**Hand-over after the customer visit: clutch lever for small motorcycles**

The customer sells low-priced spares for 50 to 125 cc pit bikes and light motorcycles. Riders break clutch levers in falls and want a complete left-hand lever with its handlebar mount. They fit it at home with ordinary hand tools and no torque wrench. Volume is 100,000 a year. Price decides the sale.

**It must fit**
- A 22.2 mm handlebar, with the 32 mm grip left in place. The bar ends 160 mm outboard of the mount's middle, and the lever may not reach past it.
- The customer's cables: inner wire up to 2 mm; barrel nipple 8 or 9 mm across and 8 to 10 mm long; 8 mm housing ferrule. Nipples are fixed at both ends, so the wire must go in without taking the lever apart.

**It must do**
- Draw at least 16 mm of wire before the lever meets the grip.
- Need no more than 80 N at the lever's end for 300 N in the wire. The clutch's own springs pull the wire back.
- At rest, stand no more than 115 mm from the back of the grip to the front of the lever, measured 70 mm outboard of the mount's middle.
- Take up at least 10 mm of cable slack by hand, and hold the setting.
- Survive a panic squeeze of 300 N against the grip without bending.
- Rock no more than 4 mm up and down at the end when new.
- Stay put on the bar under the rider's hand.
- Carry a fixed ball end at least 16 mm across, as off-road rules ask.
- Weigh no more than 180 g.

It lives outdoors in rain, mud and pressure washing. Owners will grease it now and then.

# The design

## What the numbers ask for

The lever is a bell crank: the hand works a long arm and the wire a short one. Three limits pull against each other: 16 mm of wire, 80 N at the end, and a lever that stays inside the bar's end.

The load cases are:
- 300 N in the wire, with an equal push from the housing on the mount;
- 300 N of squeeze with the lever's end on the grip;
- the owner's spanner on every screw.

## Choosing the two arms

I put the pivot 27 mm from the bar's axis. The lever swings 40.5° from rest to the grip. With the ball 133 mm from the pivot:

| Pivot to nipple | Wire drawn | Force at the ball, 300 N × arm / 133 | Result |
|---|---|---|---|
| 24 mm | about 15 mm | 54 N | too little wire |
| **28.1 mm** | **18 mm** | **63 N** | chosen |
| 36 mm | about 23 mm | 81 N | too heavy before friction |

A longer lever would lighten the pull. But the pivot stands 2 mm outboard of the clamp's middle, so a 155 mm arm with its ball would reach 165 mm, past the bar's end. At 133 mm the ball's tip reaches 143 mm.

## Getting onto the bar with the grip in place

A one-piece ring with a single pinch bolt has fewer parts, but it must slide over the bar's end, so the grip has to come off. I split the clamp into a bracket (the perch) and a cap, held by two M6 bolts 33 mm apart.

A 1.2 mm gap stays open at the split, so the bolts' force goes into the bar. At 6 N m each bolt pulls about 6 / (0.2 × 0.006) = 5 kN. The M6 × 25 bolts engage 10.9 mm of thread in the aluminium, 1.8 diameters.

## A pivot that the nut cannot pinch

The lever's 6.3 mm tongue turns in a 6.5 mm fork in the perch. A plain M6 bolt through both cheeks is cheapest, but tightening its nut closes the 0.2 mm of clearance and the lever sticks.

I use a shouldered bolt instead. Its 9.95 mm shank passes through both cheeks and the tongue, and is 0.3 mm longer than the 16 mm over the cheeks. The lock nut clamps a washer onto the shank's shoulder, steel on steel, so its force never reaches the fork.

A shoulder that lands on the inside of the far cheek would hold the bolt still, but it would bear on only 38 mm² of aluminium. At 10 N m that is about 220 MPa, and the casting yields at about 160 MPa. Grease from the tongue gets onto the thread, and then 10 N m can pull 10 / (0.15 × 0.006) = 11.1 kN. Aluminium would need 11,100 / 160 = 69 mm² for that, and so a 12 mm shank in a thinner eye. The steel shoulder meets the washer on 36.5 mm² and carries about 305 MPa, against the bolt's yield of 640 MPa. The thread is then the nearest to yielding, at 11,100 / 20.1 = about 550 MPa before twist. About half the torque twists it too, which adds some 200 MPa of shear: √(550² + 3 × 200²) = about 650 MPa, just past yield. So the bolt must go up to class 10.9 before release, and an overtightened nut still has to be tested with its thread greased.

The shank has 0.05 mm of play in the tongue's 5.7 mm of bore, and as much in the fork's 16 mm. Together they let the ball rock 2 × 0.05 × (1 / 5.7 + 1 / 16) × 133 = 3.2 mm in all.

## Getting a wire with two fixed ends in

A closed hole for the wire would have to pass an 8 mm nipple. So the perch's cable arm, the adjuster and its lock ring each have a 3 mm slit. The owner lines the slits up, lays the wire in and turns them apart again.

In the lever, the nipple is pushed up into a 9.3 mm socket from the side that faces the ground. A short entry slot lets the wire in as far as a channel at mid height. Once the wire swings round into the channel, the channel's walls keep the nipple from falling out.

At full pull the wire slants up to about 20° from the adjuster's axis. The adjuster's bore therefore ends in a bell mouth of 8 mm radius through 25°, and the arm's slit is cut deeper toward the lever.

## Taking up slack

The hollow adjuster has an M8 × 1.25 thread, 23 mm long with its relief. With the 4.5 mm lock ring in place and 6 mm still in the arm, 23 − 4.5 − 6 = 12.5 mm of travel is left. The ring jams against the arm's flat face and holds the setting by friction.

## A blade for the panic squeeze

The ball meets the grip while the fingers push inboard of it. I take 300 N at one point, 89 mm out and 44 mm short of the ball, and leave out the wire's relief. The bending moment is 300 × 89 × 44 / 133 = 8.8 N m. The blade there is 6.3 mm wide in plan and 13 mm deep, with crowned sides: a section modulus of about 70 mm³, so about 125 MPa.

Cast A356 yields at about 90 MPa untreated and 165 MPa after T6. The heat treatment is therefore needed.

Pressure die casting is quicker, but the 16.5 mm ball and 11 mm head are thick enough to trap pores, and trapped gas blisters in heat treatment. Gravity casting with risers feeds both. The perch and cap need no heat treatment, so they are pressure die cast.

## Materials and processes

| Piece | Material | Process | What it asks of the shape |
|---|---|---|---|
| Lever | A356-T6, black paint | gravity die cast; tongue milled, pivot and socket drilled, channel sawn | parting at mid height, draft, 1 mm of stock on the tongue's faces and in the socket |
| Perch | A380, black paint | pressure die cast with slides; fork and pivot finished, threads tapped, slit sawn | a fork that opens sideways for its slide, and room for the cutter |
| Clamp cap | A380, black paint | pressure die cast, holes drilled | drawn along the bolts, so the half seat needs no slide |
| Pivot bolt | 23MnB4, class 8.8 (10.9 before release), zinc | headed, thread rolled, hardened, shank ground | a shank that steps down toward the thread, and a thread that runs out within the washer's thickness |
| Adjuster, lock ring | C10C, dark zinc | cold formed, knurled, threaded, slit last | a relief at the adjuster's head, chamfered ends |

Aluminium settles the mass. The three castings come to about 100 g and would weigh nearly 300 g in steel.

Bought parts are two M6 × 25 flange bolts, class 8.8, one M6 washer and one M6 nylon-insert nut. Fits and threads are masked from paint.

## Order of assembly

1. Grease the tongue and slide it into the fork.
2. Push the pivot bolt through, fit the washer and nut, tighten it to 6 N m and check that the lever swings freely.
3. Run the ring onto the adjuster and screw both into the arm.
4. Fit the cap with its bolts slack, ready for the bar.

## Check against the brief

| Target | Verdict |
|---|---|
| 22.2 mm bar, grip left on | met; split clamp, 1.2 mm gap |
| Inside the bar's end, 160 mm | met; 143 mm at full pull |
| Cable fits without dismantling | met; 3 mm slits, 9.3 mm socket, 8.3 mm ferrule bore |
| Wire drawn, 16 mm | met; 18 mm |
| 80 N at the end | met; 63 N, a few newtons more with friction |
| Reach, 115 mm | met at the stated place; 102 mm |
| Slack, 10 mm, and hold the setting | travel met, 12.5 mm; hold under vibration to be tested |
| Panic squeeze, 300 N | to be tested, also nearer the ball, where the blade is thinner; about 125 against 165 MPa with the load at 89 mm, and the stress further out is still to be worked out |
| Rock, 4 mm | met at the drawn play, 3.2 mm; 4 mm allows 0.063 mm of play, and the tolerances that keep it there have still to be set |
| Stays put on the bar | to be tested |
| Ball, 16 mm | met as drawn; 16.5 mm, and 16.2 mm over the rim of the ejector mark. If the foundry can't hold that within 0.2 mm, the ball must grow |
| Mass, 180 g | met; 147 g |
| Weather | to be tested; the pivot is greased, not sealed |
| Fitted with hand tools, no torque wrench | not met yet; 8 mm hexagon heads take a plain spanner, but overtightening can make the clamp bosses yield; to be tested once they are stronger, and the pivot's nut once its bolt is class 10.9 |
| Low price | not costed |
| 100,000 a year | not shown; the number of dies and their cycle times must be worked out with the foundries |

**Weak spots, of which I accept the first two**
- The blade sweeps away from the grip, so reach grows to 116 mm at 96 mm outboard and 136 mm over the ball. Small hands will pull further in, where the lever is heavier: 300 × 28.1 / 90 = 94 N at 90 mm from the pivot.
- The blade's edges are rounded by only 1.2 mm.
- The clamp bosses can yield locally at their feet as the ring beds onto the bar, and more if the owner overtightens. Without a torque wrench that is likely, and a mount that loosens or breaks costs the rider the clutch. Before release, the feet must be thickened on perch and cap until they stand 10 N m in a test. Their thickness has still to be worked out, for the 10 / (0.2 × 0.006) = 8.3 kN that each bolt then pulls, and more if its thread is greased. The model doesn't have this change yet: it still has the thinner feet.

design.py (build123d, millimetres) builds the pieces and their assembly, and ends with product, the parts list, where each made piece names the folder of its shop programs. Its other words: bodies: what moves as one, the first standing still; joints: a tree, each at 0 in the pose drawn; after: joints that move first; holds_by: the pair that keeps a setting, or hand, or load; stops: copies that meet at the end of a range; order: each copy with the way it comes from, and how far; show: about six seconds of the product at work; stands: false if it is held, hung or bolted down; mounted: what a wall, door or bench holds; comes_out: pulls right out; part_of: the larger machine; yearly: how many are made in a year; spec: the ratings, loads, sizes and flows of such a product.

FILE: design.py
"""Cable clutch lever with perch. The pivot is the z axis, and the cable runs along x. On the motorcycle, -z is up."""
from math import atan2, cos, degrees, radians, sin, tan

from build123d import *


# All castings
DRAFT, CORE_DRAFT = 1.5, 3
EDGE, BLEND, SMALL_BLEND = 0.8, 1, 0.6
STOCK = 0.3  # on faces that are cut after casting
SLIT = 3  # passes an inner wire of up to 2 mm

# Bar clamp
BAR_D = 22.2  # 7/8 inch handlebar
RING_D, RING_W = 32, 21.5
SPLIT = 1.2  # stays open when the bar is gripped
BOSS_R, BOSS_L, BOLT_Z = 6.5, 13.5, 16.5
PERCH_BLEND, CAP_BLEND = 0.8, 1.5  # round the feet of the bosses
M6, M6_PITCH, M6_CLEAR = 6, 1, 6.6
SKEW = 25  # between bar and cable
BAR = Rot(0, 0, -SKEW) * Pos(1.8, 27)  # middle of the clamp: x along the bar, y along the bolts

# Perch
PERCH_T = 12
PAD_R, PAD_Z = 7.8, 8
STOP_X, CHEEK_Y = 7, -14
ARM_X, ARM_FRONT, ARM_BACK, ARM_EDGE = 26.5, -34.5, -8, 2
NECK_X, NECK_FRONT, NECK_BACK = 15.3, -6.2, 2.5
NOSE = [(-7.5, 1.5, 0), (-1, -7.3, 0)]  # where the body's sides run into the pivot pad
CABLE_Y = -29
SLIT_FLOOR = [(STOP_X, -22.5), (22, -27)]  # deeper toward the lever, where the wire slants at full pull
M8, M8_PITCH = 8, 1.25
FORK_W, FORK_SAW_D, FORK_SAW_AT = 6.5, 45, (-13.8, -4.5)  # a side cutter finishes the cheeks
FORK_CORE = [(-12, 16, 1), (-20, -4.5, 1), (21, -20.5, 1.5), (21, -15.5, 1.5), (8.4, -8.5, 1), (8.4, 5.5, 1.5)]
REST = 5  # the stop pad holds the lever so far off the arm, within the fingers' reach
STOP_Y, STOP_W, STOP_Z = -17.5, 7, (-5, 1.5)  # the stop pad, square to the lever at rest
PIVOT_D = 10  # greased; one bore through both cheeks and the tongue

# Lever, solid in ball and blade: its outline at the parting, and its half thickness along x
HEAD_T, BLADE_T, TIP_T, TONGUE_T = 11, 13, 10, FORK_W - 0.2
FRONT = [(-124, -47), (-120, -40.9), (-114, -36.6), (-105, -34.7), (-84, -32), (-58, -30.3), (-44, -31.2),
         (-35, -34.3), (-27, -37.2), (-17, -37.4), (-6, -35.8), (STOP_X, -34)]
REAR = [(-128, -38.5), (-123, -35.6), (-115, -32.3), (-96, -27.6), (-73, -24), (-52, -21.9), (-33, -22.1),
        (-21, -20.5), (-14, -17), (-10.2, -12), (-8.2, -5.8)]
HEEL = (STOP_X, -14.8)
SIDE = [(10, HEAD_T / 2, 0), (-38, HEAD_T / 2, 40), (-54, BLADE_T / 2, 40), (-85, BLADE_T / 2, 300), (-130, TIP_T / 2, 0)]
CROWN_FRONT, CROWN_REAR, LEVER_CORNER, LEVER_EDGE = 0.9, 0.5, 1.6, 1.2
BALL_D, BALL_AT, BALL_BLEND = 16.5, (-125.7, -44), 4
POCKET, POCKET_Z = [(-33, -27, 2), (-33, -31, 2), (-14, -35.4, 3), (-14.5, -20.6, 3)], 1
MARK_D, MARK_H, FLOOR_MARK, FACE_MARK = 4.5, 0.3, (-23.5, -28.6), (-12.2, -30.4)  # ejector pads
SOCKET_D, SOCKET_AT = 9.3, (-4.2, -27.8)  # for a barrel nipple 8 or 9 mm across and 8 to 10 long
SOCKET_Z = -4.6  # brings the longest nipple's wire down to the channel
CAST_FLOOR = 3  # under the socket, before it is drilled
SAW_D, SAW_AT = 40, (14, -34.5)  # the arc of the wire channel's floor
TONGUE = [(-7.3, 0, 0), (-8.3, -10, 1.5), (6.5, -18.5, 1.5), (6.5, 0, 0)]
LEVER_STOCK = 1  # in the socket, and on the tongue's faces, which are milled down to the head's shoulder
SHOULDER_ANGLE = degrees(atan2(REAR[-1][1] - HEEL[1], HEEL[0] - REAR[-1][0]))
SHOULDER = Pos(*HEEL) * Rot(0, 0, -SHOULDER_ANGLE)
EYE_R, LEAD_IN = 7.5, 0.3  # the tongue's round end, and the chamfers that lead the bolt into it
OPEN = 20  # how far the lever stands from its outward stop
GRIP_SWING = 40.5  # from that stop to a 32 mm grip: 18 mm of cable
FREE_SWING = 89.5  # off the handlebar, until the back of the head meets the cheeks of the fork

# Adjuster and lock ring
THREAD_L, M8_NECK = 23, 6.3  # the neck lets the lock ring run up to the barrel
BARREL_D, BARREL_L, BARREL_RIBS = 10.6, 10.5, 20
FERRULE_D = 8.3  # for an 8 mm housing ferrule
FERRULE_L, WIRE_D = 8, 3.2
BELL_R, BELL_ANGLE = 8, 25  # the bore's bell mouth, on which the wire bends at full pull
BELL_L, BELL_D = BELL_R * sin(radians(BELL_ANGLE)), WIRE_D + 2 * BELL_R * (1 - cos(radians(BELL_ANGLE)))
LOCK_D, LOCK_T, LOCK_RIBS = 16.5, 4.5, 40
KNURL, CHAMFER = 0.3, 0.6
ADJUSTER_OUT, LOCK_OUT, SLIT_TURN = 12.3, 6, -5

# Bolts and nut
BOLT_L = 25
BOLT_OUT = (3, 1.5)  # the clamp bolts are left slack until the bar goes in, then take 6 N m
HEAD_AF, HEAD_H, FLANGE_D, FLANGE_T, FLANGE_RISE = 8, 5.2, 11, 0.9, 1.8
HEAD_GAP = 0.3  # under the pivot bolt's head, so that the nut cannot close the fork
SHANK_D, SHANK_L, PIVOT_FLANGE_D = PIVOT_D - 0.05, HEAD_GAP + 2 * PAD_Z, 13
PIVOT_L, SPIGOT_L = 25, 1.5  # the thread runs out under the shoulder, inside the washer
WASHER_D, WASHER_HOLE, WASHER_T = 12, 6.4, 1.6  # ISO 7089 M6, clamped between the shoulder and the nut
DIMPLE_D, DIMPLE_H = 3.6, 0.4  # in the pivot bolt's tip
NUT_AF, NUT_H, NUT_HEX = 10, 6, 4  # DIN 985 M6, tightened to 6 N m

UP = (Align.CENTER, Align.CENTER, Align.MIN)
BAR_END = Plane(BAR * Plane.YZ.location)
SPLIT_FACE = Plane(BAR * Plane.XZ.offset(SPLIT / 2).location)


def rounded(corners):
    """A face from its corners (x, y, radius)."""
    with BuildSketch() as sketch:
        with BuildLine():
            FilletPolyline([c[:2] for c in corners], radius=[c[2] for c in corners], close=True)
        make_face()
    return sketch.sketch


def rim(faces):
    """The edges round a patch of faces."""
    return ShapeList(e for f in faces for e in f.edges() if sum(e in g.edges() for g in faces) == 1)


def by_bar(x, y):
    """A point of the clamp, in the perch's plan."""
    return tuple((BAR * Pos(x, y)).position)[:2]


def lever_plan(crown):
    """The lever's outline: crown is 0 at the parting, and 1 where the sides have drawn in fully."""
    inset = CROWN_REAR * crown
    front = [(x - inset * (x > 0), y + CROWN_FRONT * crown) for x, y in FRONT]
    rear = [(x + inset / 2, y - inset) for x, y in REAR]
    with BuildSketch() as plan:
        with BuildLine():
            Spline(front)
            Polyline(front[-1], (HEEL[0] - inset, HEEL[1] - inset), rear[-1])
            Spline(rear)
            Line(rear[0], front[0])
        make_face()
        fillet(plan.vertices().sort_by(Axis.X)[2:], LEVER_CORNER)
    return plan.face()


def socket_core():
    """The nipple's socket as cast."""
    with BuildPart() as core:
        with BuildSketch(Plane.XY.offset(HEAD_T / 2 + 1)), Locations(SOCKET_AT):
            Circle(SOCKET_D / 2 - LEVER_STOCK)
        extrude(amount=CAST_FLOOR - HEAD_T - 1, taper=CORE_DRAFT)
        fillet(core.edges().sort_by(Axis.Z)[0], SMALL_BLEND)
    return core.part


def entry_core():
    """The slot that lets the wire down to its channel."""
    with BuildPart() as core:
        with BuildSketch(Plane.XY.offset(-SLIT / 2)), Locations(SOCKET_AT):
            Rectangle(SLIT, HEAD_T, align=(Align.CENTER, Align.MAX))
        extrude(amount=HEAD_T, taper=-CORE_DRAFT)
    return core.part


def lever_casting():
    with BuildPart() as tongue:
        with BuildSketch() as eye:
            add(rounded(TONGUE))
            Circle(EYE_R)
            fillet(eye.vertices().filter_by_position(Axis.Y, -EYE_R, -0.1), EYE_R / 2)
        extrude(amount=TONGUE_T / 2 + LEVER_STOCK, taper=DRAFT)
        fillet(tongue.faces().sort_by(Axis.Z)[-1].edges(), SMALL_BLEND)
        mirror(about=Plane.XY)
    with BuildPart() as lever:
        # blade and head, with crowned sides and rounded edges
        loft([Pos(0, 0, k * (BLADE_T + 1) / 2) * lever_plan(abs(k)) for k in (-1, 0, 1)])
        with BuildSketch(Plane.XZ):
            add(rounded(SIDE + [(x, -z, r) for x, z, r in reversed(SIDE)]))
        extrude(amount=60, mode=Mode.INTERSECT)
        flats = lever.faces().filter_by(lambda f: abs(f.normal_at().Z) > 0.9)
        fillet(rim(flats).filter_by(lambda e: e.center().X > FRONT[0][0]), LEVER_EDGE)
        with Locations(BALL_AT):
            Sphere(BALL_D / 2, rotation=(0, 0, 200))
        fillet(lever.edges(Select.NEW), BALL_BLEND)
        add(tongue.part)
        # lightening pocket, on the side that faces the ground
        with BuildSketch(Plane.XY.offset(HEAD_T / 2)):
            add(rounded(POCKET))
        extrude(amount=POCKET_Z - HEAD_T / 2, taper=2 * CORE_DRAFT, mode=Mode.SUBTRACT)
        fillet(lever.edges(Select.LAST).filter_by(Plane.XY), SMALL_BLEND)
        add(socket_core(), mode=Mode.SUBTRACT)
        fillet(lever.edges(Select.NEW).filter_by(Plane.XY), LEVER_EDGE + LEVER_STOCK)
        add(entry_core(), mode=Mode.SUBTRACT)
        # ejector pads
        with Locations((*FLOOR_MARK, POCKET_Z)):
            Cone(MARK_D / 2, MARK_D / 2 - MARK_H, MARK_H, align=UP)
        with Locations((*FACE_MARK, HEAD_T / 2 - MARK_H), (*BALL_AT, BALL_D / 2 - 2 * MARK_H)):
            Cone(MARK_D / 2 - MARK_H, MARK_D / 2, 2 * MARK_H, align=UP, mode=Mode.SUBTRACT)
    return lever.part


def make_lever():
    with BuildPart() as lever:
        add(lever_casting())
        with Locations(SHOULDER), Locations((0, 0, (TONGUE_T + HEAD_T) / 2), (0, 0, -(TONGUE_T + HEAD_T) / 2)):
            Box(6 * EYE_R, 3 * EYE_R, HEAD_T, align=(Align.CENTER, Align.MIN, Align.CENTER), mode=Mode.SUBTRACT)
        with Locations(Plane.YX.offset(TONGUE_T / 2)):
            CounterSinkHole(PIVOT_D / 2, PIVOT_D / 2 + LEAD_IN, counter_sink_angle=90)
        with Locations((*SOCKET_AT, SOCKET_Z)):
            Cylinder(SOCKET_D / 2, HEAD_T, align=UP, mode=Mode.SUBTRACT)
        with Locations(SAW_AT):
            Cylinder(SAW_D / 2, SLIT, mode=Mode.SUBTRACT)
    return lever.part


def perch_boss():
    """The upper clamp boss of the perch."""
    foot, top = BOSS_R + BOLT_Z * tan(radians(DRAFT)), BOLT_Z + BOSS_R
    shoulder = foot - top * tan(radians(DRAFT))
    with BuildPart() as boss:
        with BuildSketch(SPLIT_FACE):
            add(rounded([(-foot, 0, 0), (foot, 0, 0), (shoulder, top, shoulder), (-shoulder, top, shoulder)]))
        extrude(amount=RING_D / 2)
        split(bisect_by=Plane(BAR * Pos(0, -BOSS_L, BOLT_Z) * Rot(90 - DRAFT, 0, 0)), keep=Keep.BOTTOM)
        end = boss.faces().sort_by(Axis((0, 0, 0), SPLIT_FACE.z_dir))[-1]
        fillet(end.edges().filter_by(lambda e: e.center().Z > 1), EDGE)
    return boss.part


def perch_casting():
    w, arm = RING_W / 2, ARM_X + STOCK
    plan = [(*by_bar(-w, -SPLIT / 2), 0), (*by_bar(-w, -19), 5), *NOSE, (STOP_X, CHEEK_Y, 1),
            (STOP_X, ARM_FRONT, 1.2), (arm, ARM_FRONT, 1.2), (arm, ARM_BACK, 1.2), (NECK_X, NECK_FRONT, 1),
            (NECK_X, NECK_BACK, 4), (*by_bar(w, -SPLIT / 2), 0)]
    with BuildPart() as pad:
        Cone(PAD_R, PAD_R - PAD_Z * tan(radians(DRAFT)), PAD_Z, align=UP)
        fillet(pad.edges().sort_by(Axis.Z)[-1], EDGE)
    with BuildPart() as stop:
        for z in STOP_Z:
            with BuildSketch(Rot(0, 0, -REST)), Locations((STOP_X, STOP_Y)):
                RectangleRounded(STOP_W, STOP_W, EDGE, align=(Align.MIN, Align.CENTER))
            extrude(amount=z, taper=DRAFT)
    with BuildPart() as perch:
        # upper half of ring, body and cable arm
        extrude(rounded(plan), RING_D, dir=(0, 0, 1), taper=DRAFT)
        with BuildSketch(BAR_END) as side:
            Circle(RING_D / 2)
            Rectangle(140, PERCH_T)
            fillet(side.vertices().filter_by_position(Axis.X, -RING_D, RING_D), BLEND)
        extrude(amount=60, both=True, mode=Mode.INTERSECT)
        tops = perch.faces().filter_by(lambda f: f.normal_at().Z > 0.2)
        fillet(rim(tops).filter_by_position(Axis.Z, 0, RING_D / 2 - 0.1), EDGE)
        with BuildSketch(Plane.XZ.offset(-ARM_BACK - 1)), Locations((arm - ARM_EDGE - 0.1, PERCH_T / 2 - ARM_EDGE)):
            Rectangle(2 * ARM_EDGE, 2 * ARM_EDGE, align=Align.MIN)
            Circle(ARM_EDGE, mode=Mode.SUBTRACT)
        extrude(amount=-ARM_FRONT, mode=Mode.SUBTRACT)
        add(pad.part)
        fillet(perch.edges(Select.NEW).filter_by_position(Axis.Z, 1, PAD_Z), SMALL_BLEND)
        add(perch_boss())
        fillet(perch.edges(Select.NEW).filter_by(lambda e: SPLIT_FACE.to_local_coords(e.center()).Z > 1), PERCH_BLEND)
        mirror(about=Plane.XY)
        add(stop.part)
        with Locations(BAR_END):
            Cylinder(BAR_D / 2, 2 * RING_W, mode=Mode.SUBTRACT)
    return perch.part


def fork_core():
    """The room that a slide along the bar leaves in the fork and the cable arm: it drains to the side."""
    with BuildPart() as core:
        extrude(rounded(FORK_CORE), FORK_W, both=True)
        with BuildSketch(BAR_END.offset(-RING_W)):
            Rectangle(140, FORK_W - STOCK)
        extrude(amount=3 * RING_W, taper=DRAFT, mode=Mode.INTERSECT)
        fillet(rim(core.faces().filter_by(lambda f: abs(f.normal_at().Z) > 0.9)), EDGE)
    return core.part


def make_perch():
    with BuildPart() as perch:
        add(perch_casting())
        add(fork_core(), mode=Mode.SUBTRACT)
        # fork and pivot: the bolt's shank runs through both cheeks
        with Locations(FORK_SAW_AT):
            Cylinder(FORK_SAW_D / 2, FORK_W, mode=Mode.SUBTRACT)
        Cylinder(PIVOT_D / 2, 3 * PAD_Z, mode=Mode.SUBTRACT)
        # seat for the lock ring, the adjuster's thread and the wire's slit
        split(bisect_by=Plane.YZ.offset(ARM_X), keep=Keep.BOTTOM)
        with Locations(Plane.YZ.offset(ARM_X)), Locations((CABLE_Y, 0)):
            Hole(M8 / 2, ARM_X)
        with BuildSketch():
            Polygon((STOP_X, ARM_FRONT), (ARM_X, ARM_FRONT), (ARM_X, CABLE_Y), *reversed(SLIT_FLOOR), align=None)
        extrude(amount=SLIT / 2, both=True, mode=Mode.SUBTRACT)
        with Locations(SPLIT_FACE), Locations((0, BOLT_Z), (0, -BOLT_Z)):
            Cylinder(M6 / 2, BOSS_L, align=UP, mode=Mode.SUBTRACT)
    return perch.part


def cap_casting():
    face = Plane.XZ.offset(-SPLIT / 2)
    with BuildPart() as bosses:
        with BuildSketch(face):
            SlotCenterToCenter(2 * BOLT_Z, 2 * BOSS_R, rotation=90)
        extrude(amount=SPLIT / 2 - BOSS_L, taper=DRAFT)
        fillet(bosses.faces().sort_by(Axis.Y)[-1].edges(), EDGE)
    with BuildPart() as cap:
        with BuildSketch(face):
            Rectangle(RING_W - 0.5, 2 * RING_D)
        extrude(amount=-RING_D, taper=DRAFT)
        Cylinder(RING_D / 2, 2 * RING_W, rotation=(0, 90, 180), mode=Mode.INTERSECT)
        fillet(cap.edges().filter_by(lambda e: e.center().Y > SPLIT), EDGE)
        add(bosses.part)
        fillet(cap.edges(Select.NEW).filter_by(lambda e: e.center().Y > SPLIT), CAP_BLEND)
        Cylinder(BAR_D / 2, 2 * RING_W, rotation=(0, 90, 180), mode=Mode.SUBTRACT)
    return cap.part


def make_clamp_cap():
    with BuildPart() as cap:
        add(cap_casting())
        with Locations(Plane.XZ), Locations((0, BOLT_Z), (0, -BOLT_Z)):
            Hole(M6_CLEAR / 2)
    return cap.part


def knurled_barrel(diameter, ribs, length):
    """A chamfered cylinder with a straight knurl, from z = 0 up."""
    with BuildPart() as barrel:
        Cylinder(diameter / 2, length, align=UP)
        chamfer(barrel.edges().filter_by(GeomType.CIRCLE), CHAMFER)
        with BuildSketch(), PolarLocations(diameter / 2, ribs, start_angle=180 / ribs):
            Polygon((-KNURL, 0), (KNURL, -2 * KNURL), (KNURL, 2 * KNURL), align=None)
        extrude(amount=length, mode=Mode.SUBTRACT)
    return barrel.part


def make_adjuster():
    with BuildPart() as adjuster:
        add(knurled_barrel(BARREL_D, BARREL_RIBS, BARREL_L))
        with BuildSketch(Plane.XZ):
            Polygon((0, 0), (0, -THREAD_L), (M8 / 2 - CHAMFER, -THREAD_L), (M8 / 2, CHAMFER - THREAD_L), (M8 / 2, -M8_PITCH),
                    (M8_NECK / 2, -M8_PITCH), (M8_NECK / 2, 0), align=None)
        revolve()
        with Locations((0, 0, BARREL_L)):
            CounterBoreHole(WIRE_D / 2, FERRULE_D / 2, FERRULE_L)
        with BuildSketch(Plane.XZ), Locations((0, BELL_L - THREAD_L)):  # bell mouth
            Rectangle(BELL_D / 2, BELL_L, align=(Align.MIN, Align.MAX))
            with Locations((WIRE_D / 2 + BELL_R, 0)):
                Circle(BELL_R, mode=Mode.SUBTRACT)
        revolve(mode=Mode.SUBTRACT)
        Box(BARREL_D, SLIT, 2 * THREAD_L, align=(Align.MIN, Align.CENTER, Align.CENTER), mode=Mode.SUBTRACT)
    return adjuster.part


def make_lock_ring():
    with BuildPart() as ring:
        add(knurled_barrel(LOCK_D, LOCK_RIBS, LOCK_T))
        Hole(M8 / 2)
        Box(LOCK_D, SLIT, 2 * LOCK_T, align=(Align.MIN, Align.CENTER, Align.CENTER), mode=Mode.SUBTRACT)
    return ring.part


def flange_bolt(length, flange_d):
    """An M6 bolt with a small flanged hexagon head, which bears on z = 0."""
    with BuildPart() as bolt:
        with BuildSketch():
            RegularPolygon(HEAD_AF / 2, 6, major_radius=False)
        extrude(amount=HEAD_H)
        Cone(HEAD_AF / 2 + HEAD_H, HEAD_AF / 2 - 0.1, HEAD_H, align=UP, mode=Mode.INTERSECT)
        with BuildSketch(Plane.XZ):
            add(rounded([(0, -length, 0), (M6 / 2 - CHAMFER, -length, 0), (M6 / 2, CHAMFER - length, 0), (M6 / 2, 0, 0),
                         (flange_d / 2, 0, 0.3), (flange_d / 2, FLANGE_T, 0.3), (0, FLANGE_T + FLANGE_RISE, 0)]))
        revolve()
    return bolt.part


def make_clamp_bolt():
    return flange_bolt(BOLT_L, FLANGE_D)


def make_pivot_bolt():
    with BuildPart() as bolt:
        Cylinder(SHANK_D / 2, SHANK_L, rotation=(180, 0, 0), align=UP)
        chamfer(bolt.edges().sort_by(Axis.Z)[0], LEAD_IN)
        add(flange_bolt(PIVOT_L, PIVOT_FLANGE_D))
        with Locations((0, 0, -PIVOT_L)):
            Cone(DIMPLE_D / 2, 0, DIMPLE_H, align=UP, mode=Mode.SUBTRACT)
    return bolt.part


def make_washer():
    with BuildPart() as washer:
        Cylinder(WASHER_D / 2, WASHER_T, align=UP)
        Hole(WASHER_HOLE / 2)
    return washer.part


def make_lock_nut():
    r = NUT_AF / 2
    with BuildPart() as nut:
        with BuildSketch():
            RegularPolygon(r, 6, major_radius=False)
        extrude(amount=NUT_HEX)
        with BuildSketch(Plane.XZ):
            Polygon((0, 0), (r - 0.2, 0), (r + 1, 0.7), (r + 1, NUT_HEX - 1), (r - 0.2, NUT_HEX), (0, NUT_HEX), align=None)
        revolve(mode=Mode.INTERSECT)
        Cylinder(r - 0.2, NUT_H, align=UP)  # the crown and its nylon ring are drawn as one
        fillet(nut.edges().sort_by(Axis.Z)[-1], 1)
        with Locations((0, 0, NUT_H)):
            CounterBoreHole(M6 / 2, M6 / 2 + 0.6, 0.5)
    return nut.part


MID = BOLT_Z + BOSS_R
AT = Pos(0, 0, MID)
ON_PIVOT = AT * Rot(0, 0, -REST - OPEN)
ON_CABLE = AT * Pos(ARM_X, CABLE_Y) * Rot(0, 90, 0) * Rot(0, 0, 180 + SLIT_TURN)
BOLT_SEATS = [AT * BAR * Pos(0, BOSS_L + out, z) * Rot(-90, 0, 0) for out, z in zip(BOLT_OUT, (BOLT_Z, -BOLT_Z))]

if __name__ == "__main__":
    clamp_bolt = make_clamp_bolt()
    assembly = Compound(children=[
        AT * make_perch(),  # Perch-1
        ON_PIVOT * make_lever(),  # Lever-1
        AT * BAR * make_clamp_cap(),  # Clamp cap-1
        *[seat * clamp_bolt for seat in BOLT_SEATS],  # Clamp bolt
        AT * Pos(0, 0, -PAD_Z - HEAD_GAP) * Rot(180, 0, 0) * make_pivot_bolt(),  # Pivot bolt-1
        AT * Pos(0, 0, PAD_Z) * make_washer(),  # Washer-1
        AT * Pos(0, 0, PAD_Z + WASHER_T) * make_lock_nut(),  # Lock nut-1
        ON_CABLE * Pos(0, 0, ADJUSTER_OUT) * make_adjuster(),  # Adjuster-1
        ON_CABLE * Pos(0, 0, LOCK_OUT) * make_lock_ring(),  # Lock ring-1
    ])


def thread(male, d, pitch, start, end):
    return {"male": male, "d": d, "pitch": pitch, "from": list(start), "to": list(end)}


BACK = -SPLIT_FACE.z_dir  # from the perch toward the cap
TURN = 360 / M8_PITCH  # degrees for each mm on the adjuster's thread
RING_BACK = (ADJUSTER_OUT - LOCK_OUT - LOCK_T) * TURN
ADJUSTER_IN = (LOCK_T - ADJUSTER_OUT) * TURN
NIPPLE = (ON_PIVOT * Pos(*SOCKET_AT)).position

PLATING = "#9a9491 steel"  # zinc, darkly passivated

product = {
    "name": "Clutch lever with perch",
    "yearly": 100000,
    "part_of": "motorcycle",
    "stands": False,
    "mounted": ["Perch-1"],  # perch and cap grip a handlebar that isn't supplied

    "pieces": {
        "Perch": {"folder": "perch", "material": "aluminium A380", "finish": "black paint",
                  "threads": [thread(False, M8, M8_PITCH, (STOP_X, CABLE_Y, 0), (ARM_X, CABLE_Y, 0)),
                              *[thread(False, M6, M6_PITCH, (*by_bar(0, -SPLIT / 2), z), (*by_bar(0, -BOSS_L), z)) for z in (BOLT_Z, -BOLT_Z)]]},
        "Lever": {"folder": "lever", "material": "aluminium A356", "finish": "black paint"},  # heat treated to T6
        "Clamp cap": {"folder": "clamp_cap", "material": "aluminium A380", "finish": "black paint"},
        "Adjuster": {"folder": "adjuster", "material": "cold-heading steel C10C", "finish": PLATING,
                     "threads": [thread(True, M8, M8_PITCH, (0, 0, -M8_PITCH), (0, 0, -THREAD_L))]},
        "Lock ring": {"folder": "lock_ring", "material": "cold-heading steel C10C", "finish": PLATING,
                      "threads": [thread(False, M8, M8_PITCH, (0, 0, 0), (0, 0, LOCK_T))]},
        "Pivot bolt": {"folder": "pivot_bolt", "material": "bolt steel 23MnB4", "finish": PLATING,
                       "threads": [thread(True, M6, M6_PITCH, (0, 0, -SHANK_L - SPIGOT_L), (0, 0, -PIVOT_L))]},
        "Clamp bolt": {"bought": "hex flange bolt M6 x 25, small head (8 across flats, 11 flange), class 8.8, zinc plated",
                       "material": "steel, class 8.8", "finish": PLATING, "grams": 7,
                       "threads": [thread(True, M6, M6_PITCH, (0, 0, -2), (0, 0, -BOLT_L))]},
        "Washer": {"bought": "plain washer M6, ISO 7089, 200 HV, zinc plated", "material": "steel, 200 HV",
                   "finish": PLATING, "grams": 1},
        "Lock nut": {"bought": "nylon-insert lock nut M6, DIN 985, class 8, zinc plated", "material": "steel, class 8",
                     "finish": PLATING, "grams": 2.4, "threads": [thread(False, M6, M6_PITCH, (0, 0, 0), (0, 0, NUT_H - 0.5))]},
    },
    "bodies": {"perch": ["Perch-1", "Pivot bolt-1", "Washer-1", "Lock nut-1"], "lever": ["Lever-1"], "adjuster": ["Adjuster-1"],
               "ring": ["Lock ring-1"], "cap": ["Clamp cap-1"], "upper bolt": ["Clamp bolt-1"], "lower bolt": ["Clamp bolt-2"]},
    "joints": [
        {"name": "pull", "type": "hinge", "on": "perch", "moves": "lever", "at": AT.position, "axis": [0, 0, -1],
         "range": [-OPEN, FREE_SWING - OPEN], "holds_by": "hand"},  # in use the grip stops it and the clutch cable draws it back
        {"name": "adjust", "type": "screw", "on": "perch", "moves": "adjuster", "at": ON_CABLE.position, "axis": [1, 0, 0],
         "pitch": M8_PITCH, "range": [ADJUSTER_IN, THREAD_L * TURN], "after": {"lock": RING_BACK}, "comes_out": True,
         "holds_by": ["Lock ring-1", "Perch-1"]},  # once the ring is run down against the arm
        {"name": "lock", "type": "screw", "on": "adjuster", "moves": "ring", "at": ON_CABLE.position, "axis": [1, 0, 0],
         "pitch": M8_PITCH, "range": [-LOCK_OUT * TURN, RING_BACK]},
        {"name": "clamp", "type": "slide", "on": "perch", "moves": "cap", "at": (AT * BAR).position, "axis": BACK,
         "range": [-SPLIT, min(BOLT_OUT)], "holds_by": ["Clamp bolt-2", "Clamp cap-1"]},  # both bolts hold it, against the bar
        *[{"name": name, "type": "screw", "on": "perch", "moves": name, "at": seat.position, "axis": -BACK, "pitch": M6_PITCH,
           "range": [-360 * (BOLT_L - BOSS_L - out + 1) / M6_PITCH, 360 * out / M6_PITCH], "comes_out": True}
          for name, seat, out in zip(("upper bolt", "lower bolt"), BOLT_SEATS, BOLT_OUT)],
    ],
    "stops": [{"joint": "pull", "at": -OPEN, "between": ["Lever-1", "Perch-1"]},
              {"joint": "pull", "at": FREE_SWING - OPEN, "between": ["Lever-1", "Perch-1"]},
              {"joint": "lock", "at": RING_BACK, "between": ["Lock ring-1", "Adjuster-1"]},
              {"joint": "lock", "at": -LOCK_OUT * TURN, "between": ["Lock ring-1", "Perch-1"]},
              {"joint": "clamp", "at": -SPLIT, "between": ["Clamp cap-1", "Perch-1"]},
              {"joint": "clamp", "at": min(BOLT_OUT), "between": ["Clamp cap-1", "Clamp bolt-2"]}],
    "order": [
        {"put": ["Perch-1"]},
        {"put": ["Lever-1"], "from": [-1, 0, 0], "travel": 40},
        {"put": ["Pivot bolt-1"], "from": [0, 0, -1], "travel": 40},
        {"put": ["Washer-1"], "from": [0, 0, 1], "travel": 20},
        {"put": ["Lock nut-1"], "from": [0, 0, 1], "travel": 20},
        {"group": "adjuster", "steps": [{"put": ["Adjuster-1"]}, {"put": ["Lock ring-1"], "from": [-1, 0, 0], "travel": 25}]},
        {"put": ["@adjuster"], "from": [1, 0, 0], "travel": 20},
        {"put": ["Clamp cap-1"], "from": BACK, "travel": 20},
        {"put": ["Clamp bolt-1", "Clamp bolt-2"], "from": BACK, "travel": 35},
    ],
    "spec": {"grams": 147,
             "loads": [{"on": "Lever-1", "newtons": 300, "way": [1, 0, 0], "at": NIPPLE},
                       {"on": "Adjuster-1", "newtons": 300, "way": [-1, 0, 0]},
                       {"joint": "pull", "newtons": 85}]},
    "show": [
        {"move": {"pull": -OPEN}, "seconds": 0.6},
        {"move": {"upper bolt": 360 * BOLT_OUT[0], "lower bolt": 360 * BOLT_OUT[1]}, "seconds": 0.9},
        {"move": {"lock": RING_BACK}, "seconds": 0.3},
        {"move": {"adjust": -720}, "seconds": 0.6},
        {"move": {"lock": 720 - LOCK_OUT * TURN}, "seconds": 0.8},
        {"move": {"pull": GRIP_SWING - OPEN}, "seconds": 0.8},
        {"move": {"pull": -OPEN}, "seconds": 0.6},
        {"move": {"pull": GRIP_SWING - OPEN}, "seconds": 0.8},
        {"move": {"pull": -OPEN}, "seconds": 0.6},
    ],
}
